**Hand-over note: visit to a crate delivery wholesaler**

The customer delivers paper, drinks and archive crates to offices without lifts. It runs its own vans and repairs its equipment in its own workshop. It wants a tracked electric stair climber, so that one person can do what two do now.

- **Load:** 130 kg in crates of 400 x 300 mm, stacked up to 1 m high, with the centre of mass 200 to 500 mm above the platform. Platform no higher than 250 mm.
- **Stairs:** up to 35 degrees, step edges up to 325 mm apart along the slope. At least 30 steps a minute fully loaded, and 1,500 loaded steps per charge.
- **Operator:** grip 700 to 900 mm plumb above the step edges. No more than 250 N to hold the truck. The handle must survive a 400 N pull.
- **Stopping:** within 100 mm when the hand leaves the control or the supply fails, with no running back.
- **Level floor:** pushed like a cart, and stands by itself with its load.
- **Van:** stows within 650 x 650 mm and 1,400 mm high. Own mass 53 kg, for their two-person lift.
- **Supply:** 48 V, to suit their chargers. Drive rated at no more than 500 W.
- **Weather:** IP54. It waits in the rain beside the van.
- **Upkeep:** battery changed on the road without tools. Worn tracks changed with hand tools, leaving the drive in place.

They would take 300 a year. To reach their price we need a factory cost of about EUR 2,400 with battery. We are a steel fabrication shop: all welding is by hand, and no more than EUR 10,000 is available for moulds and dies.

---

**1. What a 35 degree stair asks**

I size the drive for 188 kg: 130 kg of load and an allowance of 58 kg for the truck.

- Belt pull: 188 x 9.81 x (sin 35 + 0.25 cos 35) = 1,435 N, with 0.25 for friction on the belts' slides.
- Level floor: with the load at the platform's middle, 230 mm ahead of the axle, and the castors touching at 339 mm, each castor carries 130 x 230 / 339 / 2 = 44 kg of it and is rated for 80 kg.
- Handle: 400 N at full draw.

**2. Tracks that fold onto the truck's back**

- Fixed flat against the frame, the tracks would put an upright handle's grip level with the step edges.
- Fixed open, they would make the truck about 710 mm deep, against 650 mm allowed.

So the track unit swings about 10 degrees on the wheel axle. Folded, it latches to the right upright. Open, it leans the load back 46 degrees on a 35 degree stair.

**3. Always two step edges under the belts**

The belts need more than 2 x 325 = 650 mm of straight run. I take 888 mm between centres. A grooved HDPE strip on a steel box runner backs each belt, and a rib inside the belt keeps it in line.

A 28-tooth pulley has a pitch radius of 35.65 mm and needs 1,435 x 0.03565 = 51 N m. With 40 teeth it would need 73 N m, or 66 N m at the reducer, which is rated for 53.

**4. Getting the torque to a shaft close to the steps**

The belts' ribs reach 43 mm from the drive shaft. A size 50 worm reducer has a case radius of 52 mm, so on the shaft it would strike the steps. It goes ahead of the wheel axle, where it also balances the tracks. A duplex chain, 15 to 17 teeth, drives one shaft for both belts. Two motors would cost more and would have to be kept in step.

| Item | Needed | Available |
|---|---|---|
| Reducer | 51 / (1.133 x 0.97) = 46.4 N m | 53 N m |
| Motor torque | 46.4 / (50 x 0.69) = 1.34 N m | 1.6 N m |
| Motor power | 1,435 N x 0.184 m/s / (0.69 x 0.97) = 395 W | 500 W |
| Chain | 46 N m / 22.9 mm = 2.0 kN | 16.9 kN breaking |

A reducer of 0.9 efficiency would save about 90 W. The cost aim decides for the worm, since power and range still suffice.

**5. Knees that hold the lean**

With its centre 500 mm above the platform's middle, the load lies 285 mm behind the axle: 1,275 x 0.285 = 363 N m. The frame adds about 90. Two knee struts hold this at a lever of 255 mm, so they carry 1.8 kN together. They pass centre by 12 degrees and rest on stop screws, so the load keeps them shut. A spring throws them over and an oil damper slows the opening. A 12 mm cross rod joins the two sides.

**6. A grip in reach on the stair**

Upright and fully drawn out, the grip would stand only about 335 mm above the step edges. So the handle's sleeves also tilt 25 degrees forward. The grip is then 657 mm square to the belts, or 657 / cos 35 = 802 mm plumb.

Tilted, the sleeves reach forward beside the crates. With 0.5 mm a side they could touch a tall stack 400 mm wide, since the welding may be 1 mm out. So they stand 4.5 mm off the uprights, on long bushes and with long plungers.

At 400 N the tilt pivots see 400 x 0.908 = 363 N m. The grip sits 77 mm left of the middle, so the left side takes 400 x 301 / 448 = 269 N. That puts 5.4 kN on its index plunger, 45 mm from the pivot, and about 540 MPa of bending in the hardened 8 mm pin. The handle's left leg, 22 x 2.5, sees 269 N x 660 mm / 673 mm³ = 264 MPa, against 355 MPa for S355.

**7. A platform above a moving motor**

As the tracks open, the motor's flange rises to about 203 mm above the floor. The 3 mm deck has its underside at 215 and its top at 218 mm. A flat 40 x 20 tube stiffens it where the motor comes close. The deck is 400 x 360 mm and folds on two 16 mm pins. Their brackets stand 400 mm apart and would jam a crate of full width if they rose above the deck, so ahead of the uprights they end 1 mm below its top. They are 29 mm deep there and see 637 N x 181 mm / 860 mm³ = 134 MPa. With the castors off the floor, its stop blocks carry 1,275 x 162 / 65 = 3.2 kN together.

**8. Power, stopping and cables**

- The 48 V, 12 Ah pack holds 576 Wh. With 0.8 assumed for motor and controller, the drive draws 493 W: 70 minutes, or about 2,380 steps.
- The grip holds a hold-to-run button. The motor has a spring-applied 2 N m brake. Holding the load without friction takes 1,058 N x 35.65 mm / 56.7 = 0.67 N m.
- Motor cables run down inside the left upright and cross to the track unit near the axle, in a slack bow. The button's lead runs down the right upright, then through a spiral lead to the handle.

**9. Making 300 a year**

- **Frames and platform:** sawn S355 tube, laser-cut plate and turned bosses, hand-welded. Pivot bores are reamed in line after welding, and shims take up 1 mm. Castings would need patterns.
- **Covers and boxes:** laser-cut and folded, with four bends at most. The drive's covers and the battery tray are aluminium, since steel would add 1.4 kg. Aluminium bends three times as far, which they can bear: they carry little, and the tray meets its foam tape only with its edges. The covers of the two electrical boxes press on tape with their faces and are steel. Foam tape and seam sealer close the joints of the two electrical boxes, so no corner needs a watertight weld.
- **Handle:** S355 tube with four bends of one radius, chromed.
- **Shaft, axle, idlers, bearing housings:** turned from bar.
- **Grip halves:** injection-moulded ABS, the only mouldings of our own. They have drafted walls and part on the tube's axis.
- **Bought:** motor, reducer, chain, belts, wheels, castors, bearings, plungers, damper, battery pack, switches and a lashing strap, which is packed with each truck and isn't in the model yet.

**10. Assembly and service**

1. Weld and coat the frames. Fit the handle sleeves, battery box and control box.
2. Slide the drive shaft with its housings into the track frame's open slots and key on the pulleys. Bolt in the gearmotor and close the chain.
3. Fit the idlers, roll on the belts, add the outer rail plates, the right one with its latch, and tension.
4. Fit cross rod, struts, spring and damper.
5. Hang the track unit between the lugs and pass the axle through. Fit the wheels.
6. Pin on the platform, slide in the handle, connect and test under load.

The pulleys overhang their bearings. A belt comes off after the wheel, strut and outer plate, with the shaft and gearmotor left in place. With the tracks swung open, the battery box comes off after one plug and two hand knobs. Folded, the rails stand too close together for its tabs.

**11. Check against the brief**

| Target | Verdict |
|---|---|
| 130 kg, 35 degrees | Met by calculation once it runs: 46 of 53 N m. Starting on the stair, where the worm is less efficient, has to be worked out and tested |
| Crates 400 x 300 | Met: 400 x 360. The tilted handle clears a tall stack by 4.5 mm a side. The welding may take 1 mm of it, so the stack may stand 3.5 mm off the middle |
| Platform 250 mm | Met: 218 |
| 30 steps/min | Met by calculation: 34 at 325 mm |
| 1,500 steps per charge | To be tested; 2,380 calculated |
| Grip 700 to 900 mm | Met with the handle tilted: 802 |
| Holding force 250 N | Missed for low loads that stand loose: estimated 65 N with the centre at 500 mm, 265 N at 200 mm. A strap through the lower slots holds the crates against the frame, 30 mm behind the platform's middle: (265 - 65) x 30 / 300 / tan 46 = 19 N less, so 246 N. That is too close to the limit to count as met, and has to be worked out and measured with the legs out, since their weight adds to it |
| 400 N on handle | Plungers to be load-tested |
| Stop in 100 mm | To be tested; if the microcontroller fails, 0.184 m/s x 0.4 s = 74 mm pass before the brake is dropped, which leaves 26 mm to close it and stop. It holds 2 N m against 0.67, but the run back before it closes has to be worked out from its closing time |
| Pushed like a cart, stands loaded on level floor | Met: on two wheels and two castors, with the load's centre 230 mm ahead of the axle and 109 mm behind the castors' contact |
| 650 x 650 x 1,400 mm | Met: 565 wide, 580 deep with castors turned forward, 1,254 high |
| 53 kg | Missed: estimated 57.1. A riveted aluminium deck, aluminium box covers that still squeeze their tapes, and pierced plates must save 4.1 kg and what the legs, catch, lead guide and strap add; their strength has to be worked out |
| 48 V, 500 W | Met: 48 V pack, motor rated 500 W. The customer has to be asked whether its chargers give the pack's 54.6 V and fit the socket |
| IP54 | To be tested |
| Battery without tools | Met, once the tracks are swung open |
| Track change | Drive stays in place; to be tried with hand tools |
| EUR 2,400 and tooling limit | Not costed: parts, welding hours at 300 a year and the grip's moulds have to be priced. One motor, the worm reducer, trade castors and welded frames serve it |

Weak spots, all still open:

- The truck does not stand on a stair by itself. The brake holds the belts, but the operator holds the pitch and must never let go of the grip. Two fold-out legs with ribbed soles must reach 325 mm down the slope from the drive shaft, just clear of the step edges, and catch one when the grip is let go; on the belts' line they would take the weight that the belts need to pull. Their hold under a low load and their use on the first step have to be worked out.
- Empty, the centre of mass is only an estimated 44 mm ahead of the axle. The platform must not be folded while the tracks are open. A catch must let it fold only with the tracks latched, and let them open only with it down. The legs and a lighter deck cut the 44 mm, which has to be worked out again with both.
- Loads wider than 400 mm that reach up to the sleeves need the handle upright, which puts the grip too low on a stair. The customer has to say whether it carries any.
- The spiral lead can touch the right tyre when the handle is pushed home. A guide must hold it clear.

**12. A truck that falls when let go**

The model that follows has no lashing strap, no legs, no catch, no guide for the spiral lead, and no lighter deck, box covers or plates yet. All of them hold up its release.

design.py (build123d, millimetres) builds the pieces and their assembly, and ends with product, the parts list, where each made piece names the folder of its shop programs. Its other words: bodies: what moves as one, the first standing still; joins: how the copies of a body hold; joints: a tree, each at 0 in the pose drawn; stops: copies that meet at the end of a range; loops: pins that close a linkage; couples: gears, screws, belts and cables; rolls: how it runs on the floor; springs: their two ends; cables: drawn only; order: each copy with the way it comes from, and how far; show: about six seconds of the product at work; along: threaded on before the wire is fixed; carries: the load of its use; yearly: how many are made in a year; spec: the ratings, loads, sizes and flows of such a product; drives: what moves each axis; tools: tool points with their payload; unit: two parts of one bought reducer or screw. Part 1 of 4:

FILE: design.py
"""Tracked electric stair climber for 130 kg: x across, y toward the load, z up. Copy 1 of a pair is the right one."""

import math

from build123d import *


SIDES = (1, -1)
CLEAR = {2.5: 2.9, 3: 3.4, 4: 4.5, 5: 5.5, 6: 6.6, 8: 9, 10: 11}  # clearance holes, ISO 273 medium
PITCH = {2.5: 0.45, 3: 0.5, 4: 0.7, 5: 0.8, 6: 1, 8: 1.25, 10: 1.5, 12: 1.75}  # ISO 261 coarse
CORE = {2.5: 2.05, 3: 2.5, 4: 3.3, 5: 4.2, 6: 5, 8: 6.8, 10: 8.5, 12: 10.2}  # tap drills
RIVET_NUT = {4: (6, 9, 10), 5: (7, 10, 12)}  # hole, head, length
SMALL_HEAD = {4: 7, 5: 8}  # of rivet nuts for thin walls
WELD_NUT = (10, 5, 8)  # DIN 929 M6: across flats, height, pilot
CLINCH_HOLE = 5.4  # for M4 clinch nuts
HUB_PRESS, IDLER_PRESS, BUSH_PRESS, SHAFT_PRESS, SLIP = 0.012, 0.09, 0.05, 0.01, 0.03  # interferences on the diameter, and the play of a slip fit
PLATE, BAR_T = 6, 5  # axle lugs, links, brackets, tilt plates and arms; cover bars, tension lugs and the hook
TAPE, TAPE_W, TAPE_GAP = 3, 6, 2  # foam tape, and the gap to the sheet's edge that squeezes it by a third
EDGE = 0.5  # lead-in on turned ends and bores
SHIM, WASHER = (28, 20, 2), (18, 6.4, 1.6)  # thinner or thicker shims beside the track unit's pivots take up the weldments' 1 mm

# Main frame
FRAME_X = 200  # outer faces of the uprights
TUBE_W, TUBE_D, TUBE_WALL, TUBE_R = 20, 40, 2, 3
INNER_X, UPRIGHT_X = FRAME_X - TUBE_W, FRAME_X - TUBE_W / 2
REAR_Y = 5
UPRIGHT_Y, FRONT_Y = REAR_Y + TUBE_D / 2, REAR_Y + TUBE_D
FOOT_Z, TOP_Z = 190, 1115
CROSS_Z = 282
BACK_RAIL_Z, BACK_RAIL_WALL = 578, 1.5
BAR_D, BAR_WALL, BAR_BEND, BAR_Y, BAR_Z = 20, 1.5, 50, -99, 1104
BACK_T, BACK_W, BACK_Z0, BACK_Z1 = 1.5, 384, 226, 1055
WINDOW_W, WINDOW_H, WINDOW_R, WINDOW_Z = 178, 100, 20, (494, 818)
STRAP_X, STRAP_Z, STRAP_SLOT = 162, (430, 680), (60, 22)  # the lower pair holds low loads against the frame
SLEEVE, SLEEVE_WALL, SLEEVE_R, SLEEVE_Z0, SLEEVE_Z1 = 27, 2, 3, 882, 1063
KNOB_Z, BOSS_D, BOSS_L, KNOB_STUD = (917, 1035), 14, 8, 16
LUG_R, LUG_TOP_Z = 22, 232
MOTOR_PORT_D, MOTOR_PORT_Z, LEAD_PORT_D, LEAD_PORT_Z = 25, 252, 12, 245
BOX_PORT_Z = 960  # cable ways from the uprights into the control box

# Main wheels
AXLE_D, AXLE_Z, AXLE_THREAD = 20, 100, 22
WHEEL_X, TYRE_W, RIM_D, TREAD_BLOCKS, SPOKES = 246, 50, 112, 32, 6
B6004, B6201 = (20, 42, 12, 27), (12, 32, 10, 18.4)  # bore, outside, width, inner ring's outside
RING_D, RING_BORE, RING_L, RING_EDGE = 25, 20.2, 10, 0.3
HUB_HALF = RING_L / 2 + B6004[2]
AXLE_END = WHEEL_X + HUB_HALF + RING_L + 0.5
AXLE_BOSS_D, AXLE_BOSS_L, AXLE_FLAT, SET_SCREW_L = 32, 12, 9, 10  # reamed in line with the lugs; a cap screw in each bears on a flat of the axle
SET_SCREW_X = INNER_X + AXLE_BOSS_L / 2
AXLE_SLEEVE_L, AXLE_SLEEVE_WALL = WHEEL_X - HUB_HALF - INNER_X - AXLE_BOSS_L, 2

# Handle
HANDLE_D, HANDLE_WALL, HANDLE_BEND = 22, 2.5, 60
TILT, TILT_AT, TILT_GAP = 25, (19, 815), 4.5  # the pins lie behind the uprights' middle, so that the cables pass ahead of them; the gap keeps the tilted sleeves off a stack 400 wide
TILT_INDEX, TILT_STOP, TILT_STOP_D, TILT_STOP_L = 45, 23, 6, 30
TILT_PIN_D, TILT_BUSH_D, TILT_BUSH_L, TILT_THREAD = 14, 18, TUBE_W + TILT_GAP + 0.5, 12
TILT_PLATE_TOP, INDEX_HOLE, INDEX_THREAD = 150, 8.2, 23  # the plate is welded along the lower half of its sleeve
TILT_X, TILT_PIN_L, TILT_SHANK, TILT_WELD = FRAME_X + TILT_GAP, PLATE + TILT_BUSH_L + 0.3, TILT_PIN_D - 2 * SLIP, 2
HANDLE_X = TILT_X + PLATE + SLEEVE / 2
LEG_Z, CRANK_Z, CRANK, CRANK_L = 566, 1270, 36, 186
GRIP_Y, GRIP_Z = UPRIGHT_Y - CRANK_L * math.sin(math.radians(CRANK)), CRANK_Z + CRANK_L * math.cos(math.radians(CRANK))
HANDLE_DOWN, HANDLE_UP, STOP_PIN_D = 187, 303, 4
HANDLE_STOP, BUFFER_T = (20, 10, 20), 3  # the legs' rubber plugs land on two blocks before the bends reach the sleeves
STOP_PIN_Z = SLEEVE_Z0 - HANDLE_UP - STOP_PIN_D / 2
LEAD_D, LEAD_ASIDE = 2.5, 4.5  # the run lead passes beside the stop pin
BOOT_D, BOOT_PRESS, COUPLING_L, COUPLING_THREAD = 5, 0.8, 31, 6  # each half of its M8 coupling, which hangs under the right leg
GRIP_X, GRIP_L, GRIP_WAIST, GRIP_BELLY, COLLAR_D, COLLAR_L = -77, 142, 30, 35, 40, 12
GRIP_GAP, GRIP_WALL, GRIP_RIB, GRIP_HEAD, GRIP_SEAT = 0.5, 2.2, 22, 6, 3
GRIP_SCREWS = [(s * (GRIP_L - COLLAR_L) / 2, e * 15) for s in SIDES for e in SIDES]
GRIP_BOSSES = [(*at, GRIP_HEAD + 2.6) for at in GRIP_SCREWS]
BUTTON_D, BUTTON_PITCH, BUTTON_SEAT, BUTTON_RECESS, BUTTON_HOLE = 12, 0.75, 15, 15, 13  # hold-to-run button
BUTTON_X, GUARD_RIM_D, GUARD_RIM_H = 46, 19, 19  # it lies beside the fist and below a rim, so that a hand that only pulls doesn't press it

# Track unit, in its own frame: u forward and w up from the drive shaft
# Opened by 10 degrees, it leans the load back 46 degrees on a 35 degree stair. The belts end at the pulleys, so the operator holds the pitch and never lets go of the grip:
# 130 kg centred 500, 400, 300 or 200 above the deck's middle ask 65, 135, 200 or 265 N at the tilted, drawn-out grip as a step's edge leaves the belts
LEAN = 1
PIVOT = (70, 0)
RAIL_T, RAIL_GAP, BELT_X = 2.5, 50, 143
RAIL_REAR, RAIL_FRONT = -34, 38  # the rear edges stay 4.3 behind the floor of the belt's tread, out of the stair noses' reach
RAIL_R = (RAIL_FRONT - RAIL_REAR) / 2
BAY_X = BELT_X - RAIL_GAP / 2 - RAIL_T  # faces of the bay between the rails
GAP_X0, GAP_X1 = BAY_X + RAIL_T, BAY_X + RAIL_T + RAIL_GAP
RAIL_X = GAP_X1 + RAIL_T  # outer faces of the rails
BELT_W, BELT_PITCH, BELT_TEETH, BELT_LAND, BELT_TOOTH = 48, 8, 250, 0.686, 3.1  # round-tooth 8M inside
BELT_BACK, RIB_H, RIBS = 3, 4.3, 158
GUIDE_W, GUIDE_H, GUIDE_PLAY = 10, 8, 0.5  # a rib along the belt's inside runs in grooves of pulley, idler and slide strip, 4.5 deep over the whole loaded run
PULLEY_TEETH, GROOVE_R, GROOVE_DEPTH, PULLEY_L = 28, 2.75, 3.4, 42
PULLEY_PITCH_R = PULLEY_TEETH * BELT_PITCH / (2 * math.pi)
PULLEY_R = PULLEY_PITCH_R - BELT_LAND
GUIDE_SLOT_W, GUIDE_SLOT_R = GUIDE_W + 2 * GUIDE_PLAY, round(PULLEY_R - GUIDE_H - 1)
IDLER_W = (BELT_TEETH - PULLEY_TEETH) * BELT_PITCH / 2
IDLER_D, IDLER_L, IDLER_BORE = 63.7, 46, 27  # rides on the tips of the belt's teeth
IDLER_AXLE_L, IDLER_COLLAR, SLOT_W, SLOT_BELOW, SLOT_ABOVE = 80, 16, 12.3, 15, 5  # slid down, the idler lets the guide rib pass over the pulley
TENSION_LUG, TENSION_W = (16, 12), IDLER_W + 27
TENSION_X = RAIL_GAP / 2 + RAIL_T + TENSION_LUG[1] / 2  # screws, from the middle of the belt
RUNNER_D, RUNNER_WALL, RUNNER_U, RUNNER_W0, RUNNER_L, RUNNER_MITRE = 20, 1.5, -11.5, 31, 816, 25  # mitred, to back the belt close up to pulley and idler
RUNNER_SCREW = (RUNNER_U, 122)
STRIP_T, STRIP_SCREWS, STRIP_PITCH, STRIP_ASIDE, STRIP_LEAD, STRIP_SINK = 10, 6, 148, 15, 30, 11  # its screws lie left and right of the groove by turns
STRIP_WEB = GUIDE_SLOT_R + RUNNER_U - RUNNER_D / 2  # left under the groove
RAIL_SPACERS, RAIL_SPACER_D, RAIL_SPACER_THREAD = ((18, 86), (18, 130), (6, 564), (6, 818)), 12, 12
RAIL_TUBES = ((-8, 208), (-6, 786))
PIVOT_TUBE_D, PIVOT_TUBE_BORE = 28, 22
BUSH_D, BUSH_L, BUSH_FLANGE, BUSH_WALL = 23, 16.5, 30, 1.5
PIVOT_TUBE_X = INNER_X - PLATE - SHIM[2] - BUSH_WALL - 0.3
EAR_U, EAR_W, STOP_W = PIVOT[0] + LUG_R, 146, (164, 192)
PAD_D, PAD_T, PAD_SQUEEZE = 12, 3, 0.2  # rubber stops, which let the latch close whatever the frames' tolerance

# Drive
SHAFT_D, SHAFT_BODY, SHAFT_THREAD, LARGE_WASHER = 20, 25, 18, (24, 8.4, 2)
HOUSING_D, HOUSING_L, HOUSING_PCD, HOUSING_RELIEF, END_FLOAT = 62, 15.5, 52, 36, 0.4
SPIGOT_D, SPIGOT_L, SPIGOT_BORE = 32, 2, 26
HOUSING_SCREWS = [(HOUSING_PCD / 2 * math.cos(a), HOUSING_PCD / 2 * math.sin(a)) for a in (-math.pi / 2, 0, math.pi / 2)]
BEARING_X = BAY_X - HOUSING_L
PULLEY_X = BEARING_X + B6004[2] + RING_L
SHAFT_END = PULLEY_X + PULLEY_L - 0.5
CHAIN_PITCH, CHAIN_LINKS, CHAIN_H, CHAIN_W, ROLLER_D, ROW_W, ROW_PITCH = 9.525, 52, 8.26, 22, 6.35, 5.72, 10.24  # duplex roller chain ISO 606 06B-2
SHAFT_TEETH, OUTPUT_TEETH, TOOTH_W, SPROCKET_L = 17, 15, 5.2, 25
SHAFT_PITCH_R, OUTPUT_PITCH_R = (CHAIN_PITCH / 2 / math.sin(math.pi / teeth) for teeth in (SHAFT_TEETH, OUTPUT_TEETH))
SPROCKET_X = BEARING_X - SHIM[2] - SPROCKET_L
KEY, KEY_SHAFT, KEY_HUB, SHORT_KEY, LONG_KEY = 6, 3.5, 2.8, 22, 32  # DIN 6885 for a 20 mm shaft
SPROCKET_KEY_X, PULLEY_KEY_X = SPROCKET_X + SPROCKET_L / 2, PULLEY_X + PULLEY_L / 2
CHAIN_RISE, MOTOR_DIP = 3, 18  # the chain's runs pass above and below the pivot tube; the gearmotor lies ahead of the axle, where it balances the tracks
CENTRES = 171.3  # dead taut at 171.42, so the slack run sags 2 %
OUTPUT = (CENTRES * math.cos(math.radians(CHAIN_RISE)), CENTRES * math.sin(math.radians(CHAIN_RISE)))
WORM_RATIO, WORM_CENTRES, CASE_R, CASE_W = 50, 50, 52, 80
PILOT_D, PILOT_L, MOUNT_PCD, MOUNT_D, MOUNT_THREAD = 70, 3, 85, 16, 14  # the output face of a size 50 worm reducer
MOUNTS = [(s * MOUNT_PCD / 2 / math.sqrt(2), e * MOUNT_PCD / 2 / math.sqrt(2)) for s in SIDES for e in SIDES]
GEARBOX_X, GEARBOX_T = 52, 8
LET_OUT, TAKE_UP = 2.5, 3.5  # the reducer slides back to close the chain and to take up the weldment's 1 mm, and forward for wear
GEARBOX_FRONT, GEARBOX_TOP, GEARBOX_NECK = 56, 52, -86  # the plate's edges, from the reducer's output
GEARBOX_TAIL_Z, KEEL_Z = (66.5, 112), 82  # from the floor: its tail round the pivot tube, and the top of its keel beside the motor
SKID_Z, SKID_T, SKID_R, SKID_Y = 50, 2.5, 4, (25, 305)  # a pan under chain, reducer, motor and brake, and the foot that the folded truck parks on
SKID_TAIL, SKID_NOSE = (30, 18), (45, 35)  # its turned-up ends: length, angle
SKID_LEFT, SKID_NECK_X, SKID_NECK_Y = -30, 66, (165, 205)  # ahead of the chain it narrows, to clear the castor
CASE_X = GEARBOX_X - CASE_W / 2
CHAIN_GUARD_X0, CHAIN_GUARD_X1, CHAIN_GUARD_TAIL, GUARD_THREAD = GEARBOX_X - 2, BAY_X - 3.5, -81.5, 8
CHAIN_GUARD_SCREWS = [*[((x, GEARBOX_TOP), (0, 1)) for x in (-60, 18)], *[((GEARBOX_FRONT, y), (1, 0)) for y in (-6, 38)]]  # place on the plate's edge, and the way out
FLANGE, FLANGE_T, FLANGE_AT, FLANGE_HOLES = 80, 8, 72, 64
MOTOR_D, MOTOR_L, BRAKE_L, MOTOR_SHAFT = 78, 85, 33, 11
MOTOR_SOCKETS = {"Phase": (44, 17, 8), "Sensor": (71, 12, 6)}  # round connectors M17 and M12: place along the motor, thread, cable
MOTOR_SOCKET_L, MOTOR_SOCKET_THREAD, MOTOR_PLUG_L = 12, 8, 46
COVER_T, COVER_U, COVER_W0, COVER_W1, COVER_CHAMFER = 1.2, -33, -36, 143, 17
COVER_X, COVER_SCREW_X, COVER_SCREW_W, COVER_SCREW_U, COVER_BAR_W = BAY_X - 1.5, 107, 131, 57, 12
FLOOR_SCREW_X = (-COVER_SCREW_X, GEARBOX_X - 12)
GUARD_T, GUARD_U, GUARD_W0, GUARD_NOTCH_W, GUARD_SCREW_W = 1.2, 88, -34.5, 63, 74

# Knee struts
ROD, ROD_D, ROD_FLATS, ROD_HOLE, ROD_THREAD = (RUNNER_U, 277), 12, 9, 12.3, 14
LINK_W, LONG_LINK, SHORT_LINK, STAY_PIN = 22, 175, 55, (15, 545)
OVER_CENTRE, KNEE_STOP = 12, 26
# A spring on the left throws the knees past centre and keeps them on their stops: 2.6 N m on the long links, where the hanging tracks and the friction ask 1.3.
# A damper on the right takes up the 2.2 J of opening, so that the tracks need a second for it and don't throw the empty truck backward
SPRING_ANCHOR, SPRING_EYE, EYE_D, ANCHOR_L, EYE_SCREW_L = (24, 250), (150, -18), 15, 40, 20  # their M5 screws on the outer rails and on the long links
KNEE_SPRING_D, KNEE_SPRING_WIRE, KNEE_SPRING_COILS, KNEE_SPRING_FREE = 11.5, 1.5, 50, 94
DAMPER_D, DAMPER_ROD, DAMPER_STROKE, DAMPER_L, DAMPER_EYE, DAMPER_NECK = 15, 6, 50, 178, (13, 5.1, 9), 15  # the eyes: outside, bore, width
CRUSH_D, CRUSH_WALL = 10, 2  # keeps the stay's screw from squeezing the upright
PIN_D, PIN_BORE, PIN_HOLE, PIN_FLANGE, PIN_FLANGE_T, PIN_PLAY = 11.9, 6.2, 12, 16, 3, 0.5
PIN_L = PLATE + 2 * PIN_PLAY
BUSH_H = PIN_L + PIN_FLANGE_T
LINK_X = INNER_X - PIN_PLAY  # where the long and the short link touch
ANCHOR_X, ANCHOR_SLEEVE_L, NUT_H = LINK_X + 0.5 + EYE_SCREW_L, 15, 4.7  # where a screw's head or a lock nut holds the eye or the hook; ISO 4032 M5
ANCHOR_SLEEVE_D, ANCHOR_SLEEVE_BORE = 20, 5.3  # a steel stand-off under each anchor nut
KNEE_SPRING_X, HOOK_REACH = ANCHOR_X - 5, (5 + KNEE_SPRING_WIRE) / 2
ROD_END = LINK_X + PLATE - 0.5  # short of the links' faces, so that its screws clamp them
ROD_SPACER_D, ROD_SPACER_L = 18, LINK_X - RAIL_X - 0.5

# Track latch
LATCH, LATCH_LIFT = (31, 620), 20  # the hook's pin
LATCH_BASE_U, LATCH_T, LATCH_INSIDE, LATCH_H, LATCH_EAR = 19, 2, 25.5, 62, 14
LATCH_BRACKET, LATCH_SCREWS, LATCH_PIN_D = (34, 70), (14, 48), 6
LATCH_GROOVE_D, LATCH_GROOVE_W, LATCH_HEAD_D, LATCH_HEAD_T = 5, 0.9, 10, 2
LATCH_X, LATCH_PIN_Y = LATCH_INSIDE / 2 + LATCH_T, LATCH[0] - LATCH_BASE_U
LATCH_SHANK, LATCH_PIN_L, LATCH_GROOVE_AT = LATCH_PIN_D - 0.06, 2 * LATCH_X + 3, 2 * LATCH_X + 0.1
SPRING_D, SPRING_WIRE, SPRING_COILS, SPRING_FREE, SPRING_L, SPRING_W = 9, 0.9, 7, 22, 17, 16
KEEPER_Z, KEEPER_T, KEEPER_H, KEEPER_REACH, KEEPER_BAR, KEEPER_SLOT, KEEPER_SCREW_Z = 718, 3, 60, 19, 5, 8, (741, 768)

# Platform
DECK_W, DECK_D, DECK_T, DECK_R, DECK_Y, DECK_Z = 400, 360, 3, 15, 50, 218
FOLD, PLUNGER_AT = (68, 201), (45, -12)  # the plungers, from the fold's axis
PLUNGER_PIN, PLUNGER_PULL, PLUNGER_THREAD = 8, 8, PLATE - 0.5
FOLD_HOLE, FOLD_SPIGOT, FOLD_HEAD, FOLD_SHIM = 16, (13, PLATE - 0.5), (22, 3), (22, 16, 1.5)
FOLD_D, FOLD_L = FOLD_HOLE - 0.1, FOLD_SHIM[2] + PLATE + 2 * PIN_PLAY
ARM_X, ARM_L, ARM_ROOT = FRAME_X - FOLD_SHIM[2] - PIN_PLAY - PLATE, 318, 25
DECK_NOTCHES = ((DECK_W / 2 - INNER_X + 2, 6), (DECK_W / 2 - ARM_X - PLATE, 80))  # its rear corners clear the uprights and the brackets
DECK_TUBE, DECK_TUBE_WALL, CASTOR_X, CASTOR_Y, CASTOR_SWIVEL = 30, 1.5, 187, 375, 20
DECK_RIB_Y = 265  # a flat tube, under which the motor rises as the tracks open
BLOCK, BLOCK_AT = (18, 12), 56  # stop block, and its rear face from the fold's axis
CASTOR_D, CASTOR_W, CASTOR_H, CASTOR_TRAIL, CASTOR_HEAD, CASTOR_HUB, CASTOR_T = 100, 32, 128, 36, 50, 36, 2.5
POST_D, POST_L, POST_THREAD = 22, DECK_Z - DECK_T - DECK_TUBE - CASTOR_H, 28

# Control box
BOX_T, BOX_R, BOX_Z0, BOX_Z1 = 1.5, 1.5, 888, 1055
EAR_GAP, EAR_TAPE = 1, 1.5  # the cover's ears rest on the heads of the rivet nuts and squeeze a foam tape
BOX_Y, BOX_SCREW_Z, CARRIER_SCREW_Z = REAR_Y - EAR_GAP - BOX_T, (900, 1040), (903, 935)
BOX_FLANGE_W, BOX_DEPTH = 2 * (INNER_X - TAPE_GAP), FRONT_Y - TAPE_GAP - BOX_Y
SPEED_AT, DIRECTION_AT, POT_HOLE, POT_TAB = (-57, 26), (61, 24), 7.3, 7.8
POT_SEAL, POT_SQUEEZE, SCREW_SEAL, SCREW_SQUEEZE = 2, 0.3, 1.2, 0.2  # sealing washers under the knob and under the screws that enter a box
ROCKER_CUT, FEED_AT = (28.5, 22), (125, 25)  # the rockers' cut-out; the battery lead
CARRIER, CARRIER_T, BOARD_Z = (170, 116), 2.5, 955
BOARD, BOARD_T, BOARD_LIFT, STANDOFF_D = (160, 90), 1.6, 8, 4.2
BOARD_HOLES = [(x, y) for x in (-75, 0, 75) for y in (-40, 40)]
SOCKETS = {  # width, height and depth; the mouth's place on the board's edge and its heading
    "Battery": ((15.5, 8.2, 18.2), (-BOARD[0] / 2, -18), 180), "Phase": ((13.4, 5.3, 15), (BOARD[0] / 2, 0), 0), "Sensor": ((22.4, 6.1, 11.5), (BOARD[0] / 2, 22), 0),
    "Speed": ((9.9, 6.1, 11.5), (-18, BOARD[1] / 2), 90), "Direction": ((14.9, 6.1, 11.5), (-60, BOARD[1] / 2), 90), "Run": ((12.4, 6.1, 11.5), (-BOARD[0] / 2, 22), 180)}
POWER_PINS = {"Battery": (2, 7.2, 16.35, 2.7), "Phase": (3, 3.5, 13.2, 1.9)}  # XT60 and MR30: count, pitch, place behind the mouth, hole
PLUG_IN, PLUG_OUT = 6, 6

# Battery
BATTERY_W, BATTERY_Y, BATTERY_Z0, BATTERY_Z1 = 200, -44, 597, 762
# The closed box stands with its hanger on the back rail, behind a ledge. Two knobs clamp it from the operator's side, and it lifts off them once they are loose
HANGER_T, HANGER_Z0, HANGER_TAB, HANGER_KNOB, HANGER_STUD = 2, BACK_RAIL_Z + TUBE_W / 2, 24, (120, 690), 10
HANGER_Y, LEDGE = FRONT_Y - WELD_NUT[1], (120, 8, 4)
TRAY_Y = HANGER_Y - HANGER_T
LIP_W, LIP_L, LIP_SCREW_X, LIP_SCREW_Y = 120, 33, 45, 12
MAIN_SWITCH_AT, DISPLAY_AT, DISPLAY, DISPLAY_SCREWS = (-75, -6), (-12, -7), (43, 10), 51
FUSES = ((-10, 738, 15, 34), (-29, 738, 12, 26))  # for the motor and for the display, in the tray's right wall: y, z, thread, length inside
SOCKET_AT, SOCKET_D = (22, 742), 16  # the charging socket, in the left wall
OUTLET_AT, OUTLET_D, OUTLET_IN, OUTLET_OUT, ELBOW_H, FEED_D = (18, 741), 21, 14, 12, 40, 9  # the box unplugs from the controller in the right wall
PACK, PACK_Z, PACK_SCREWS = (176, 118, 73), 662, (168, 110)
PACK_Y, PACK_TOP = TRAY_Y - BOX_T, PACK_Z + PACK[1] / 2

MIN_Z = (Align.CENTER, Align.CENTER, Align.MIN)
MAX_Z = (Align.CENTER, Align.CENTER, Align.MAX)


# ---------------------------------------------------------------- places

def along(at, z, x=None):
    """The place at a point whose Z axis points along z."""
    return Plane(origin=at, x_dir=x, z_dir=z).location


def outward(side, x, y, z):
    return along((side * x, y, z), (side, 0, 0), (0, 1, 0))


def inward(side, x, y, z):
    return along((side * x, y, z), (-side, 0, 0), (0, 1, 0))


def rearward(x, y, z):
    return along((x, y, z), (0, -1, 0), (1, 0, 0))


def forward(x, y, z):
    return along((x, y, z), (0, 1, 0), (1, 0, 0))


def upended(side, x, thick, y=0, z=0):
    """The place of a flat piece that stands lengthwise, with its inner face x from the middle."""
    return outward(1, x if side > 0 else -x - thick, y, z)


def turned_by(point, degrees):
    c, s = math.cos(math.radians(degrees)), math.sin(math.radians(degrees))
    return point[0] * c - point[1] * s, point[0] * s + point[1] * c


def onward(point, length, degrees):
    return tuple(a + b for a, b in zip(point, turned_by((length, 0), degrees)))


def heading(a, b):
    return math.degrees(math.atan2(b[1] - a[1], b[0] - a[0]))


def on_track(point, swing=0):
    """y and z of a point u, w of the track unit."""
    y, z = turned_by((point[0] - PIVOT[0], point[1] - PIVOT[1]), swing - LEAN)
    return y, z + AXLE_Z


def meet(a, from_a, b, from_b):
    """The point at these distances from a and b that lies left of the line from a to b."""
    span = math.dist(a, b)
    y, z = turned_by((from_a, 0), heading(a, b) + math.degrees(math.acos((from_a**2 + span**2 - from_b**2) / (2 * from_a * span))))
    return a[0] + y, a[1] + z


TRACK = Pos(0, 0, AXLE_Z) * Rot(-LEAN, 0, 0) * Pos(0, -PIVOT[0], -PIVOT[1])
REDUCER = TRACK * outward(1, CASE_X, *OUTPUT) * Rot(0, 0, -MOTOR_DIP)
MOTOR = REDUCER * along((FLANGE_AT, WORM_CENTRES, 0), (1, 0, 0), (0, 0, -1))
ROD_PIN = on_track(ROD)
KNEE = meet(ROD_PIN, LONG_LINK, STAY_PIN, SHORT_LINK)
OPEN_SPAN = math.sqrt(LONG_LINK**2 + SHORT_LINK**2 + 2 * LONG_LINK * SHORT_LINK * math.cos(math.radians(OVER_CENTRE)))
OPEN_ROD = meet((0, AXLE_Z), math.dist(ROD, PIVOT), STAY_PIN, OPEN_SPAN)
SWING = heading((0, AXLE_Z), meet((0, AXLE_Z), math.dist(ROD, PIVOT), STAY_PIN, LONG_LINK + SHORT_LINK)) - heading((0, AXLE_Z), ROD_PIN)  # with the knees straight
STAY_TURN = (heading(STAY_PIN, meet(STAY_PIN, SHORT_LINK, OPEN_ROD, LONG_LINK)) - heading(STAY_PIN, KNEE)) % 360
STOP_SCREW = tuple(a + b for a, b in zip((LONG_LINK, 0), turned_by((KNEE_STOP, LINK_W / 2 + 5), OVER_CENTRE)))
ANCHOR, EYE = on_track(SPRING_ANCHOR), tuple(a + b for a, b in zip(ROD_PIN, turned_by(SPRING_EYE, heading(ROD_PIN, KNEE))))
KNEE_SPRING_L = round(math.dist(ANCHOR, EYE) + 2 * HOOK_REACH, 1)
OUTPUT_AT, MOUNT_TURN = on_track(OUTPUT), -MOTOR_DIP - LEAN
PLUNGER = (FOLD[0] + PLUNGER_AT[0], FOLD[1] + PLUNGER_AT[1])
INDEX_AT, TILT_STOP_AT = ((TILT_AT[0], TILT_AT[1] + r) for r in (TILT_INDEX, TILT_STOP))
STRIP_HOLES = [((-1) ** k * STRIP_ASIDE, RUNNER_L / 2 + (k - (STRIP_SCREWS - 1) / 2) * STRIP_PITCH) for k in range(STRIP_SCREWS)]


# ---------------------------------------------------------------- shared features

def revolved(*profile):
    """A round body from its half section, as (radius, z)."""
    with BuildPart() as body:
        with BuildSketch(Plane.XZ):
            Polygon(*profile, align=None)
        revolve(axis=Axis.Z)
    return body.part


def tapped(d, depth):
    """The room of a blind tapped hole that goes down from z = 0: thread, three pitches of core and the drill's point."""
    floor = depth + 3 * PITCH[d]
    return revolved((0, 0), (d / 2, 0), (d / 2, -depth), (CORE[d] / 2, -depth), (CORE[d] / 2, -floor), (0, -floor - 0.18 * CORE[d]))


def bored(d, depth):
    """Cuts a hole down from each current place."""
    Cylinder(d / 2, depth, align=MAX_Z, mode=Mode.SUBTRACT)


def drilled(d, depth, sink=0):
    """The room of a hole through a wall, with its countersink."""
    cone = [(sink / 2, 0), (d / 2, (d - sink) / 2)] if sink else [(d / 2, 0)]
    return revolved((0, 0), *cone, (d / 2, -depth), (0, -depth))


def box_tube(w, h, wall, length, r=TUBE_R):
    with BuildPart() as tube:
        with BuildSketch():
            RectangleRounded(w, h, r)
            RectangleRounded(w - 2 * wall, h - 2 * wall, r - wall, mode=Mode.SUBTRACT)
        extrude(amount=length)
    return tube.part


def ring(d, bore, length, edge=0):
    with BuildPart() as body:
        Cylinder(d / 2, length, align=MIN_Z)
        Hole(bore / 2)
        if edge:
            chamfer(body.edges().filter_by(GeomType.CIRCLE), edge)
    return body.part


def bent_tube(corners, d, wall, radius):
    with BuildPart() as tube:
        with BuildLine():
            FilletPolyline(*corners, radius=radius)
        with BuildSketch(Plane(origin=corners[0], z_dir=Vector(corners[1]) - Vector(corners[0]))):
            Circle(d / 2)
            Circle(d / 2 - wall, mode=Mode.SUBTRACT)
        sweep()
    return tube.part


def folded(corners, t, r):
    """The section of a folded sheet whose outside runs through the corners, turning left at each."""
    points = [Vector(*c) for c in corners]
    normals = [(b - a).normalized().rotate(Axis.Z, 90) for a, b in zip(points, points[1:])]
    inside = [p + (m + n) * (t / (1 + m.dot(n))) for p, m, n in zip(points, normals[:1] + normals, normals + normals[-1:])]
    with BuildSketch() as section:
        Polygon(*points, *reversed(inside), align=None)
        for bends, radius in ((inside[1:-1], r), (points[1:-1], r + t)):
            fillet([section.vertices().sort_by_distance(at)[0] for at in bends], radius)
    return section.sketch


def keyed_bore():
    """A 20 H7 bore with its DIN 6885 keyway along +x."""
    with BuildSketch() as bore:
        Circle(SHAFT_D / 2)
        Rectangle(SHAFT_D / 2 + KEY_HUB, KEY, align=(Align.MIN, Align.CENTER))
    return bore.sketch


def bore_lead_ins(length):
    """Chamfers both ends of a hub's bore."""
    with Locations(along((0, 0, 0), (0, 0, -1)), (0, 0, length)):
        add(drilled(SHAFT_D - 2 * EDGE, 3 * EDGE, SHAFT_D + 2 * EDGE), mode=Mode.SUBTRACT)


def key_seat(z, length):
    """The room of a key in a 20 mm shaft along z, on its +x side."""
    with BuildPart() as seat:
        with BuildSketch(Plane.YZ.offset(SHAFT_D / 2 - KEY_SHAFT)):
            with Locations((0, z)):
                SlotOverall(length, KEY, rotation=90)
        extrude(amount=KEY)
    return seat.part


# ---------------------------------------------------------------- main frame

def upright_holes(side):
    """The holes of an upright, each through one wall: place, direction, size and countersink."""
    rear, stay = (0, 1, 0), STAY_PIN[0] - UPRIGHT_Y
    holes = [((0, -TUBE_D / 2, z), rear, RIVET_NUT[4][0], 0) for z in BOX_SCREW_Z]
    holes += [((s * TUBE_W / 2, stay, STAY_PIN[1]), (-s, 0, 0), CRUSH_D + 0.2, CRUSH_D + 3) for s in SIDES]  # chamfered for a weld that is dressed flush
    for (y, z), d, sink in (*[(at, TILT_BUSH_D + 0.25, TILT_BUSH_D + 3) for at in (TILT_AT, INDEX_AT)], (TILT_STOP_AT, TILT_STOP_D, 0)):
        holes += [((s * TUBE_W / 2, y - UPRIGHT_Y, z), (-s, 0, 0), d, sink) for s in SIDES]
    if side > 0:
        holes += [((0, -TUBE_D / 2, z), rear, *RIVET_NUT[5][:2]) for z in KEEPER_SCREW_Z]
        holes += [((s * TUBE_W / 2, 0, z), (-s, 0, 0), LEAD_PORT_D, 0) for s, z in ((1, LEAD_PORT_Z), (-1, BOX_PORT_Z))]
    else:
        holes += [((TUBE_W / 2, 0, z), (-1, 0, 0), MOTOR_PORT_D, 0) for z in (MOTOR_PORT_Z, BOX_PORT_Z)]
    return [((x, y, z - FOOT_Z), *rest) for (x, y, z), *rest in holes]


def upright(side):
    with BuildPart() as tube:
        add(box_tube(TUBE_W, TUBE_D, TUBE_WALL, TOP_Z - FOOT_Z))
        for at, way, d, sink in upright_holes(side):
            with Locations(along(at, -Vector(way))):
                add(drilled(d, 2 * TUBE_WALL, sink), mode=Mode.SUBTRACT)
    return tube.part


def make_right_upright():
    return upright(1)


def make_left_upright():
    return upright(-1)


def make_crush_tube():
    return ring(CRUSH_D, CLEAR[6], TUBE_W)


def make_cross_tube():
    return box_tube(TUBE_D, TUBE_W, TUBE_WALL, 2 * INNER_X)


def make_back_rail():
    return box_tube(TUBE_W, TUBE_W, BACK_RAIL_WALL, 2 * INNER_X)


def make_u_bar():
    reach = BAR_Y - REAR_Y
    return bent_tube([(UPRIGHT_X, 0, 0), (UPRIGHT_X, reach, 0), (-UPRIGHT_X, reach, 0), (-UPRIGHT_X, 0, 0)], BAR_D, BAR_WALL, BAR_BEND)


def make_back_plate():
    with BuildPart() as plate:
        with BuildSketch():
            RectangleRounded(BACK_W, BACK_Z1 - BACK_Z0, 3, align=(Align.CENTER, Align.MIN))
            with Locations(*[(0, z - BACK_Z0) for z in WINDOW_Z]):
                RectangleRounded(WINDOW_W, WINDOW_H, WINDOW_R, mode=Mode.SUBTRACT)
            with Locations(*[(s * STRAP_X, z - BACK_Z0) for s in SIDES for z in STRAP_Z]):  # for the lashing strap
                SlotOverall(*STRAP_SLOT, rotation=90, mode=Mode.SUBTRACT)
            with Locations(*[(s * HANGER_KNOB[0], HANGER_KNOB[1] - BACK_Z0) for s in SIDES]):  # for the weld nuts' pilots
                Circle(WELD_NUT[2] / 2, mode=Mode.SUBTRACT)
        extrude(amount=BACK_T)
    return plate.part


def make_battery_ledge():
    with BuildPart() as ledge:
        Box(*LEDGE, align=(Align.CENTER, Align.MAX, Align.MIN))
    return ledge.part


def make_tilt_bush():
    return ring(TILT_BUSH_D, TILT_PIN_D, TILT_BUSH_L)  # H8


def make_index_bush():
    return ring(TILT_BUSH_D, 12, TILT_BUSH_L)  # M12 x 1.5


def make_tilt_plate():
    """Carries a sleeve; its origin lies on the pin. It has a hole for the plunger in each setting, and a slot that ends on the stop pin"""
    front, rear = UPRIGHT_Y + SLEEVE / 2 + 3 - TILT_AT[0], UPRIGHT_Y - SLEEVE / 2 - 3 - TILT_AT[0]
    with BuildPart() as plate:
        with BuildSketch() as outline:
            Polygon((-15, -16), (16, -16), (front, 10), (front, TILT_PLATE_TOP), (rear, TILT_PLATE_TOP), (rear, 90), (-31, 52), (-31, 30), align=None)
            fillet(outline.vertices(), 6)
            Circle((TILT_PIN_D + 0.1) / 2, mode=Mode.SUBTRACT)
            with PolarLocations(TILT_INDEX, 2, start_angle=90, angular_range=TILT, endpoint=True):
                Circle(INDEX_HOLE / 2, mode=Mode.SUBTRACT)
            SlotArc(Edge.make_circle(TILT_STOP, start_angle=90, end_angle=90 + TILT), TILT_STOP_D + 0.4, mode=Mode.SUBTRACT)
        extrude(amount=PLATE)
    return plate.part


def make_tilt_pin():
    """Its chamfered end lies on z = 0, flush with the tilt plate and welded into it"""
    r = TILT_SHANK / 2
    with BuildPart() as pin:
        add(revolved((0, 0), (r - TILT_WELD, 0), (r, TILT_WELD), (r, TILT_PIN_L - EDGE), (r - EDGE, TILT_PIN_L), (0, TILT_PIN_L)))
        with Locations((0, 0, TILT_PIN_L)):
            add(tapped(6, TILT_THREAD), mode=Mode.SUBTRACT)
    return pin.part


def make_sleeve():
    with BuildPart() as sleeve:
        add(box_tube(SLEEVE, SLEEVE, SLEEVE_WALL, SLEEVE_Z1 - SLEEVE_Z0, SLEEVE_R))
        with Locations(*[rearward(0, -SLEEVE / 2, z - SLEEVE_Z0) for z in KNOB_Z]):
            bored(CLEAR[6], 2 * SLEEVE_WALL)
    return sleeve.part


def make_knob_boss():
    with BuildPart() as boss:
        Cylinder(BOSS_D / 2, BOSS_L, align=MIN_Z)
        chamfer(boss.edges().sort_by(Axis.Z)[-1], 2 * EDGE)
        Hole(6 / 2)  # M6
    return boss.part


def make_axle_lug():
    top, foot = LUG_TOP_Z - AXLE_Z, FOOT_Z - AXLE_Z
    with BuildPart() as lug:
        with BuildSketch() as outline:
            Polygon((-LUG_R, -LUG_R), (LUG_R, -LUG_R), (FRONT_Y - 7, foot), (FRONT_Y - 7, top), (REAR_Y + 7, top), (-LUG_R, LUG_R), align=None)
            fillet(outline.vertices().group_by(Axis.Y)[0], LUG_R - 4)
            fillet(outline.vertices().group_by(Axis.Y)[-1], 4)
            Circle(AXLE_D / 2, mode=Mode.SUBTRACT)  # H8
        extrude(amount=PLATE)
    return lug.part


def make_axle_boss():
    with BuildPart() as boss:
        Cylinder(AXLE_BOSS_D / 2, AXLE_BOSS_L, align=MIN_Z)
        with Locations((0, 0, AXLE_BOSS_L)):
            add(drilled(AXLE_D, AXLE_BOSS_L, AXLE_D + 4 * EDGE), mode=Mode.SUBTRACT)  # H8
        with Locations(along((-AXLE_BOSS_D / 2, 0, AXLE_BOSS_L / 2), (-1, 0, 0))):
            bored(6, AXLE_BOSS_D / 2)  # M6
    return boss.part


def make_handle_stop():
    with BuildPart() as block:
        Box(*HANDLE_STOP)
    return block.part


def make_platform_bracket():
    """Carries the platform's pin, its stop block and a plunger."""
    rear, neck, end, floor = REAR_Y + 7 - FOLD[0], FRONT_Y - FOLD[0], BLOCK_AT + BLOCK[0] + 6, -ARM_ROOT - BLOCK[1] - 6
    top = DECK_Z - 1 - FOLD[1]  # ahead of the uprights it stays below the deck's top, so that it can't jam a crate
    with BuildPart() as bracket:
        with BuildSketch() as outline:
            Polygon((rear, -7), (neck - 4, -7), (neck, -11), (32, floor), (end, floor), (end, -5), (12, top), (neck, top), (neck, 27), (rear, 27), align=None)
            fillet(outline.vertices(), 4)
            Circle(FOLD_SPIGOT[0] / 2, mode=Mode.SUBTRACT)  # H8
            with Locations(PLUNGER_AT):
                Circle(12 / 2, mode=Mode.SUBTRACT)  # M12 x 1.5
        extrude(amount=PLATE)
    return bracket.part


def make_stop_block():
    with BuildPart() as block:
        Box(*BLOCK, BLOCK[1], align=(Align.MIN, Align.MAX, Align.MIN))
    return block.part


def make_keeper():
    with BuildPart() as keeper:
        extrude(Plane.YZ * folded([(-KEEPER_REACH, 0), (0, 0), (0, KEEPER_H)], KEEPER_T, KEEPER_T), amount=TUBE_W / 2, both=True)
        with Locations((0, KEEPER_BAR - KEEPER_REACH, 0)):  # the window for the barb runs through the bend
            Box(KEEPER_SLOT, KEEPER_REACH, 11, align=(Align.CENTER, Align.MIN, Align.MIN), mode=Mode.SUBTRACT)
        with Locations(*[forward(0, 0, z - KEEPER_Z) for z in KEEPER_SCREW_Z]):
            bored(CLEAR[5], KEEPER_T)
    return keeper.part


def make_axle():
    """Chromed shafting, f7."""
    with BuildPart() as axle:
        Cylinder(AXLE_D / 2, 2 * AXLE_END)
        chamfer(axle.edges().filter_by(GeomType.CIRCLE), 2 * EDGE)
        with Locations(*[(-AXLE_FLAT, 0, s * SET_SCREW_X) for s in SIDES]):
            Box(AXLE_D, AXLE_D, AXLE_BOSS_L - 2, align=(Align.MAX, Align.CENTER, Align.CENTER), mode=Mode.SUBTRACT)
        with Locations(*[along((0, 0, s * AXLE_END), (0, 0, s)) for s in SIDES]):
            add(tapped(10, AXLE_THREAD), mode=Mode.SUBTRACT)
    return axle.part


def make_axle_sleeve():
    return ring(RING_D, RING_D - 2 * AXLE_SLEEVE_WALL, AXLE_SLEEVE_L)


def make_spacer_ring():
    return ring(RING_D, RING_BORE, RING_L, RING_EDGE)


# ---------------------------------------------------------------- handle

def make_handle():
    """Its origin lies midway between the ends of the legs."""
    right = [(HANDLE_X, 0, 0), (HANDLE_X, 0, CRANK_Z - LEG_Z), (HANDLE_X, GRIP_Y - UPRIGHT_Y, GRIP_Z - LEG_Z)]
    with BuildPart() as handle:
        add(bent_tube(right + [(-x, y, z) for x, y, z in reversed(right)], HANDLE_D, HANDLE_WALL, HANDLE_BEND))
        with Locations(*[forward(s * HANDLE_X, HANDLE_D / 2, STOP_PIN_Z - LEG_Z) for s in SIDES]):
            bored(STOP_PIN_D, HANDLE_D)
        with Locations(forward(GRIP_X + BUTTON_X, GRIP_Y - UPRIGHT_Y + HANDLE_D / 2, GRIP_Z - LEG_Z)):
            bored(BUTTON_HOLE, HANDLE_D / 2)
    return handle.part


def grip_body():
    """Half of the grip's outside, along x, above its parting; the collars' sides lean for draft."""
    neck, end = GRIP_L / 2 - COLLAR_L, GRIP_L / 2
    with BuildPart() as body:
        with BuildSketch() as profile:
            with BuildLine():
                ThreePointArc((-neck, GRIP_WAIST / 2), (0, GRIP_BELLY / 2), (neck, GRIP_WAIST / 2))
                collar = [(neck, GRIP_WAIST / 2), (neck + 0.5, COLLAR_D / 2), (end - 0.8, COLLAR_D / 2), (end, HANDLE_D / 2), (end, 0)]
                Polyline(*collar, *[(-x, r) for x, r in reversed(collar)])
            make_face()
            fillet(profile.vertices().group_by(Axis.Y)[-1], 1.2)
        revolve(axis=Axis.X)
        split(bisect_by=Plane.XY.offset(GRIP_GAP / 2))
    return body.part


def grip_shell(bosses):
    """Cored out between ribs that bear on the tube; bosses are (x, y, diameter)."""
    neck, end, tube = GRIP_L / 2 - COLLAR_L, GRIP_L / 2, HANDLE_D / 2
    inside = lambda x: GRIP_BELLY / 2 - (GRIP_BELLY - GRIP_WAIST) / 2 * (x / neck) ** 2 - GRIP_WALL
    with BuildPart() as rooms:
        with BuildSketch():
            for a, b in ((-neck, -GRIP_RIB - 0.7), (0.7 - GRIP_RIB, GRIP_RIB - 0.7), (GRIP_RIB + 0.7, neck)):
                with BuildLine():
                    ThreePointArc(*[(x, inside(x)) for x in (a + 0.3, (a + b) / 2, b - 0.3)])
                    Polyline((b - 0.3, inside(b - 0.3)), (b, tube - 1), (a, tube - 1), (a + 0.3, inside(a + 0.3)))
                make_face()
            with Locations(*[(s * (end - COLLAR_L / 2), tube - 1) for s in SIDES]):
                Trapezoid(COLLAR_L - 2 * GRIP_WALL, COLLAR_D / 2 - GRIP_WALL - tube + 1, 85, align=(Align.CENTER, Align.MIN))
        revolve(axis=Axis.X)
        for x, y, d in bosses:
            with Locations((x, y, 0)):
                Cone(d / 2, d / 2 + 0.4, COLLAR_D / 2, align=MIN_Z, mode=Mode.SUBTRACT)
    with BuildPart() as shell:
        add(grip_body())
        add(rooms.part, mode=Mode.SUBTRACT)
        Cylinder(tube, 2 * GRIP_L, rotation=(0, 90, 0), mode=Mode.SUBTRACT)
    return shell.part


def counterbore(d, seat):
    """The room of a drafted recess from this height up."""
    return revolved((0, seat), (d / 2, seat), (d / 2 + 0.2, COLLAR_D / 2), (0, COLLAR_D / 2))


def make_rear_grip():
    with BuildPart() as grip:
        add(grip_shell(GRIP_BOSSES))
        with Locations(*GRIP_SCREWS):
            Hole(3.2 / 2)
            add(counterbore(GRIP_HEAD, GRIP_SEAT), mode=Mode.SUBTRACT)
    return grip.part


def guard_rim():
    return revolved((0, HANDLE_D / 2 + 0.5), (GUARD_RIM_D / 2 + 0.4, HANDLE_D / 2 + 0.5), (GUARD_RIM_D / 2, GUARD_RIM_H), (0, GUARD_RIM_H))


def make_front_grip():
    with BuildPart() as grip:
        add(grip_shell([*GRIP_BOSSES, (BUTTON_X, 0, GUARD_RIM_D + 1)]))
        with Locations(*GRIP_SCREWS):
            Cone(2.4 / 2, 2.2 / 2, 8.5, align=MIN_Z, mode=Mode.SUBTRACT)  # pilots of the tapping screws
        with Locations((BUTTON_X, 0)):
            add(guard_rim())
            Hole(BUTTON_D / 2)  # M12 x 0.75
            add(counterbore(BUTTON_RECESS, BUTTON_SEAT), mode=Mode.SUBTRACT)
    return grip.part


# ---------------------------------------------------------------- track unit

def rail_outline():
    with BuildSketch() as outline:
        with Locations((RAIL_FRONT - RAIL_R, IDLER_W / 2)):
            SlotCenterToCenter(IDLER_W, 2 * RAIL_R, rotation=90)
    return outline.sketch


def rail_holes():
    """What inner and outer plates share: the idler's slot, the cross rod's hole and the spacers' screws."""
    with BuildSketch() as holes:
        with Locations((0, IDLER_W + (SLOT_ABOVE - SLOT_BELOW) / 2)):
            SlotCenterToCenter(SLOT_ABOVE + SLOT_BELOW, SLOT_W, rotation=90)
        with Locations(ROD):
            Circle(ROD_HOLE / 2)
        with Locations(*RAIL_SPACERS):
            Circle(CLEAR[6] / 2)
    return holes.sketch


def make_inner_rail():
    """Its ear carries the pivot tube, and meets a rubber pad on the cross tube when the tracks are folded."""
    stop = [(PIVOT[0] + (REAR_Y - PAD_T + PAD_SQUEEZE) / math.cos(math.radians(LEAN)) - (w - PIVOT[1]) * math.tan(math.radians(LEAN)), w) for w in STOP_W]
    top = STOP_W[1] + RAIL_R
    with BuildSketch() as ear:
        Polygon((RAIL_FRONT - RAIL_R, -RAIL_R), (EAR_U, -RAIL_R), (EAR_U, EAR_W), *stop, (RAIL_FRONT, top), (0, top), align=None)
        fillet(ear.vertices().group_by(Axis.X)[-1], 6)
    with BuildPart() as plate:
        with BuildSketch():
            add([rail_outline(), ear.sketch])
            add(rail_holes(), mode=Mode.SUBTRACT)
            with Locations((-RAIL_R, 0)):  # the bearing housing's spigot slides in from behind
                SlotCenterToCenter(2 * RAIL_R, SPIGOT_D + 0.2, mode=Mode.SUBTRACT)
            for places, d in (([PIVOT], PIVOT_TUBE_D + 0.3), (HOUSING_SCREWS, CLEAR[5])):
                with Locations(*places):
                    Circle(d / 2, mode=Mode.SUBTRACT)
        extrude(amount=RAIL_T)
    return plate.part


def make_outer_rail():
    with BuildPart() as plate:
        with BuildSketch():
            add(rail_outline())
            add(rail_holes(), mode=Mode.SUBTRACT)
            Circle(27 / 2, mode=Mode.SUBTRACT)  # clears the pulley's washer
            with Locations(RUNNER_SCREW, SPRING_ANCHOR):
                Circle(CLEAR[5] / 2, mode=Mode.SUBTRACT)
        extrude(amount=RAIL_T)
    return plate.part

def make_runner():
    with BuildPart() as runner:
        add(box_tube(RAIL_GAP, RUNNER_D, RUNNER_WALL, RUNNER_L))
        for z, up in ((0, -1), (RUNNER_L, 1)):
            split(bisect_by=Plane((0, -RUNNER_D / 2, z), z_dir=(0, math.tan(math.radians(RUNNER_MITRE)), up)), keep=Keep.BOTTOM)
        with Locations(*[outward(s, RAIL_GAP / 2, RUNNER_SCREW[0] - RUNNER_U, RUNNER_SCREW[1] - RUNNER_W0) for s in SIDES]):  # in both walls, so that it serves left and right
            add(drilled(RIVET_NUT[5][0], RUNNER_WALL, SMALL_HEAD[5]), mode=Mode.SUBTRACT)
        with Locations(*[rearward(x, -RUNNER_D / 2, z) for x, z in STRIP_HOLES]):
            add(drilled(RIVET_NUT[4][0], RUNNER_WALL, SMALL_HEAD[4]), mode=Mode.SUBTRACT)
        with Locations(outward(1, RAIL_GAP / 2, ROD[0] - RUNNER_U, ROD[1] - RUNNER_W0)):
            bored(ROD_D + 1, RAIL_GAP)
    return runner.part


def make_slide_strip():
    """Lies along z, its sliding face toward -y, with a lead-in at each end and a groove for the belt's guide rib."""
    lead = STRIP_T * math.tan(math.radians(STRIP_LEAD))
    with BuildPart() as strip:
        with BuildSketch(Plane.YZ):
            Polygon((0, 0), (0, RUNNER_L), (-STRIP_T, RUNNER_L - lead), (-STRIP_T, lead), align=None)
        extrude(amount=BELT_W / 2, both=True)
        with Locations((0, -STRIP_WEB, 0)):
            Box(GUIDE_SLOT_W, STRIP_T, RUNNER_L, align=(Align.CENTER, Align.MAX, Align.MIN), mode=Mode.SUBTRACT)
        with Locations(*[rearward(x, -STRIP_T, z) for x, z in STRIP_HOLES]):
            CounterSinkHole(CLEAR[4] / 2, STRIP_SINK / 2, counter_sink_angle=90)
    return strip.part


def make_rail_tube():
    return ring(BAR_D, BAR_D - 2 * BAR_WALL, 2 * BAY_X)


def make_pivot_tube():
    with BuildPart() as tube:
        add(ring(PIVOT_TUBE_D, PIVOT_TUBE_BORE, 2 * PIVOT_TUBE_X))
        with Locations(along((0, 0, 0), (0, 0, -1)), (0, 0, 2 * PIVOT_TUBE_X)):
            bored(BUSH_D, BUSH_L)  # H7
        chamfer(tube.edges().filter_by(GeomType.CIRCLE).filter_by(lambda e: abs(e.center().Z - PIVOT_TUBE_X) > PIVOT_TUBE_X - 1), EDGE)
    return tube.part


def tapped_bar(left, right, screws):
    with BuildPart() as bar:
        with Locations((left, 0)):
            Box(right - left, COVER_BAR_W, BAR_T, align=(Align.MIN, Align.CENTER, Align.MIN))
        with Locations(*[(x, 0) for x in screws]):
            Hole(4 / 2)  # M4
    return bar.part


def make_cover_bar():
    return tapped_bar(-BAY_X, BAY_X, (-COVER_SCREW_X, COVER_SCREW_X))


def make_floor_bar():
    return tapped_bar(-BAY_X, GEARBOX_X, FLOOR_SCREW_X)


def make_tension_lug():
    with BuildPart() as lug:
        with BuildSketch() as outline:
            Rectangle(*TENSION_LUG)
            fillet(outline.vertices().group_by(Axis.Y)[-1], 3)
            Circle(CLEAR[5] / 2, mode=Mode.SUBTRACT)
        extrude(amount=BAR_T)
    return lug.part


def make_rail_spacer():
    with BuildPart() as spacer:
        Cylinder(RAIL_SPACER_D / 2, RAIL_GAP, align=MIN_Z)
        chamfer(spacer.edges().filter_by(GeomType.CIRCLE), EDGE)
        with Locations(along((0, 0, 0), (0, 0, -1)), (0, 0, RAIL_GAP)):
            add(tapped(6, RAIL_SPACER_THREAD), mode=Mode.SUBTRACT)
    return spacer.part


def make_gearbox_plate():
    """Welded on the pivot tube, it runs on beside the motor as the skid's keel. Its origin lies on the reducer's output and its x is level"""
    y, z = OUTPUT_AT
    sole, (low, high) = SKID_Z + SKID_T, GEARBOX_TAIL_Z
    toe = (SKID_Y[1] - SKID_T * math.tan(math.radians(SKID_NOSE[1] / 2)), sole)
    tip = onward(toe, SKID_NOSE[0] - 3, SKID_NOSE[1])
    corners = [(-LUG_R, high), (-LUG_R, low), (SKID_Y[0] - 5, low), (SKID_Y[0], sole), toe, tip, (tip[0] - 8, KEEL_Z), (y + GEARBOX_FRONT, KEEL_Z),
               (y + GEARBOX_FRONT, z + GEARBOX_TOP), (y + GEARBOX_NECK, z + GEARBOX_TOP)]
    with BuildPart() as plate:
        with BuildSketch() as outline:
            with Locations((-y, -z)):
                Polygon(*corners, align=None)
            fillet(outline.vertices(), SKID_R)
            with Locations((-y, AXLE_Z - z)):
                Circle((PIVOT_TUBE_D + 0.3) / 2, mode=Mode.SUBTRACT)
            with Locations(((TAKE_UP - LET_OUT) / 2, 0)):
                SlotCenterToCenter(LET_OUT + TAKE_UP, PILOT_D + 0.2, mode=Mode.SUBTRACT)
                with PolarLocations(MOUNT_PCD / 2, len(MOUNTS), start_angle=45 + MOUNT_TURN, rotate=False):
                    SlotCenterToCenter(LET_OUT + TAKE_UP, CLEAR[8], mode=Mode.SUBTRACT)
                with PolarLocations(MOUNT_PCD / 2, len(MOUNTS), start_angle=45 + MOUNT_TURN):  # the slots open into the pilot's, since a web between them would burn away
                    Rectangle(2 * CLEAR[8], CLEAR[8], align=(Align.MAX, Align.CENTER), mode=Mode.SUBTRACT)
        extrude(amount=GEARBOX_T)
        with Locations(*[along((*at, GEARBOX_T / 2), (*way, 0)) for at, way in CHAIN_GUARD_SCREWS]):
            add(tapped(4, GUARD_THREAD), mode=Mode.SUBTRACT)
    return plate.part


def make_skid():
    """Welded under the gearbox plate; its underside lies on z = 0"""
    heel, toe = ((y, 0) for y in SKID_Y)
    section = folded([onward(heel, SKID_TAIL[0], 180 - SKID_TAIL[1]), heel, toe, onward(toe, *SKID_NOSE)], SKID_T, SKID_R)
    end = SKID_Y[1] + SKID_NOSE[0]
    with BuildPart() as skid:
        extrude(Plane.YZ.offset(SKID_LEFT) * section, amount=CHAIN_GUARD_X1 - SKID_LEFT, dir=(1, 0, 0))
        with BuildSketch():
            Polygon((CHAIN_GUARD_X1, SKID_NECK_Y[0]), (CHAIN_GUARD_X1, end), (SKID_NECK_X, end), (SKID_NECK_X, SKID_NECK_Y[1]), align=None)
        extrude(amount=SKID_NOSE[0], mode=Mode.SUBTRACT)
    return skid.part


def make_chain_guard():
    """A lid over the gearbox plate's top and front edges, which the skid closes below. Its outer face lies on z = 0 and its rims point to -z"""
    top, front, low, bend = GEARBOX_TOP + GUARD_T, GEARBOX_FRONT + GUARD_T, SKID_Z + SKID_T + 3 - OUTPUT_AT[1], 2 * GUARD_T
    depth, plate = CHAIN_GUARD_X1 - CHAIN_GUARD_X0, GEARBOX_X + GEARBOX_T - CHAIN_GUARD_X1
    with BuildPart() as guard:
        extrude(Plane.YZ.offset(CHAIN_GUARD_TAIL) * folded([(top, -depth), (top, 0), (low, 0)], GUARD_T, GUARD_T), amount=front - bend - CHAIN_GUARD_TAIL, dir=(1, 0, 0))
        extrude(Plane.XZ.offset(-low) * folded([(front, -depth), (front, 0), (0, 0)], GUARD_T, GUARD_T), amount=top - bend - GUARD_T - low, dir=(0, 1, 0))
        with Locations((GEARBOX_FRONT, KEEL_Z + SKID_R + 1 - OUTPUT_AT[1], plate + 1)):  # the keel passes through the front rim
            Box(GUARD_T, top, depth, align=(Align.MIN, Align.MAX, Align.MAX), mode=Mode.SUBTRACT)
        with Locations(*[along((*at, plate - GEARBOX_T / 2), (-way[0], -way[1], 0)) for at, way in CHAIN_GUARD_SCREWS]):
            bored(CLEAR[4], GUARD_T)
    return guard.part


def make_drive_shaft():
    with BuildPart() as shaft:
        Cylinder((SHAFT_D - SLIP) / 2, 2 * SHAFT_END)
        chamfer(shaft.edges().filter_by(GeomType.CIRCLE), 2 * EDGE)
        Cylinder((SHAFT_D + SHAFT_PRESS) / 2, 2 * (BEARING_X + B6004[2]))  # k6 under the bearings and the sprocket
        with Locations((0, 0, -BEARING_X)):
            Cylinder(SHAFT_BODY / 2, BEARING_X + SPROCKET_X, align=MIN_Z)
        for z, length in ((SPROCKET_KEY_X, SHORT_KEY), (PULLEY_KEY_X, LONG_KEY), (-PULLEY_KEY_X, LONG_KEY)):
            add(key_seat(z, length), mode=Mode.SUBTRACT)
        with Locations(*[along((0, 0, s * SHAFT_END), (0, 0, s)) for s in SIDES]):
            add(tapped(8, SHAFT_THREAD), mode=Mode.SUBTRACT)
    return shaft.part


def guide_groove():
    """The room of the belt's guide rib round a wheel on z, centred on z = 0."""
    return revolved((GUIDE_SLOT_R, -GUIDE_SLOT_W / 2), (PULLEY_PITCH_R, -GUIDE_SLOT_W / 2), (PULLEY_PITCH_R, GUIDE_SLOT_W / 2), (GUIDE_SLOT_R, GUIDE_SLOT_W / 2))
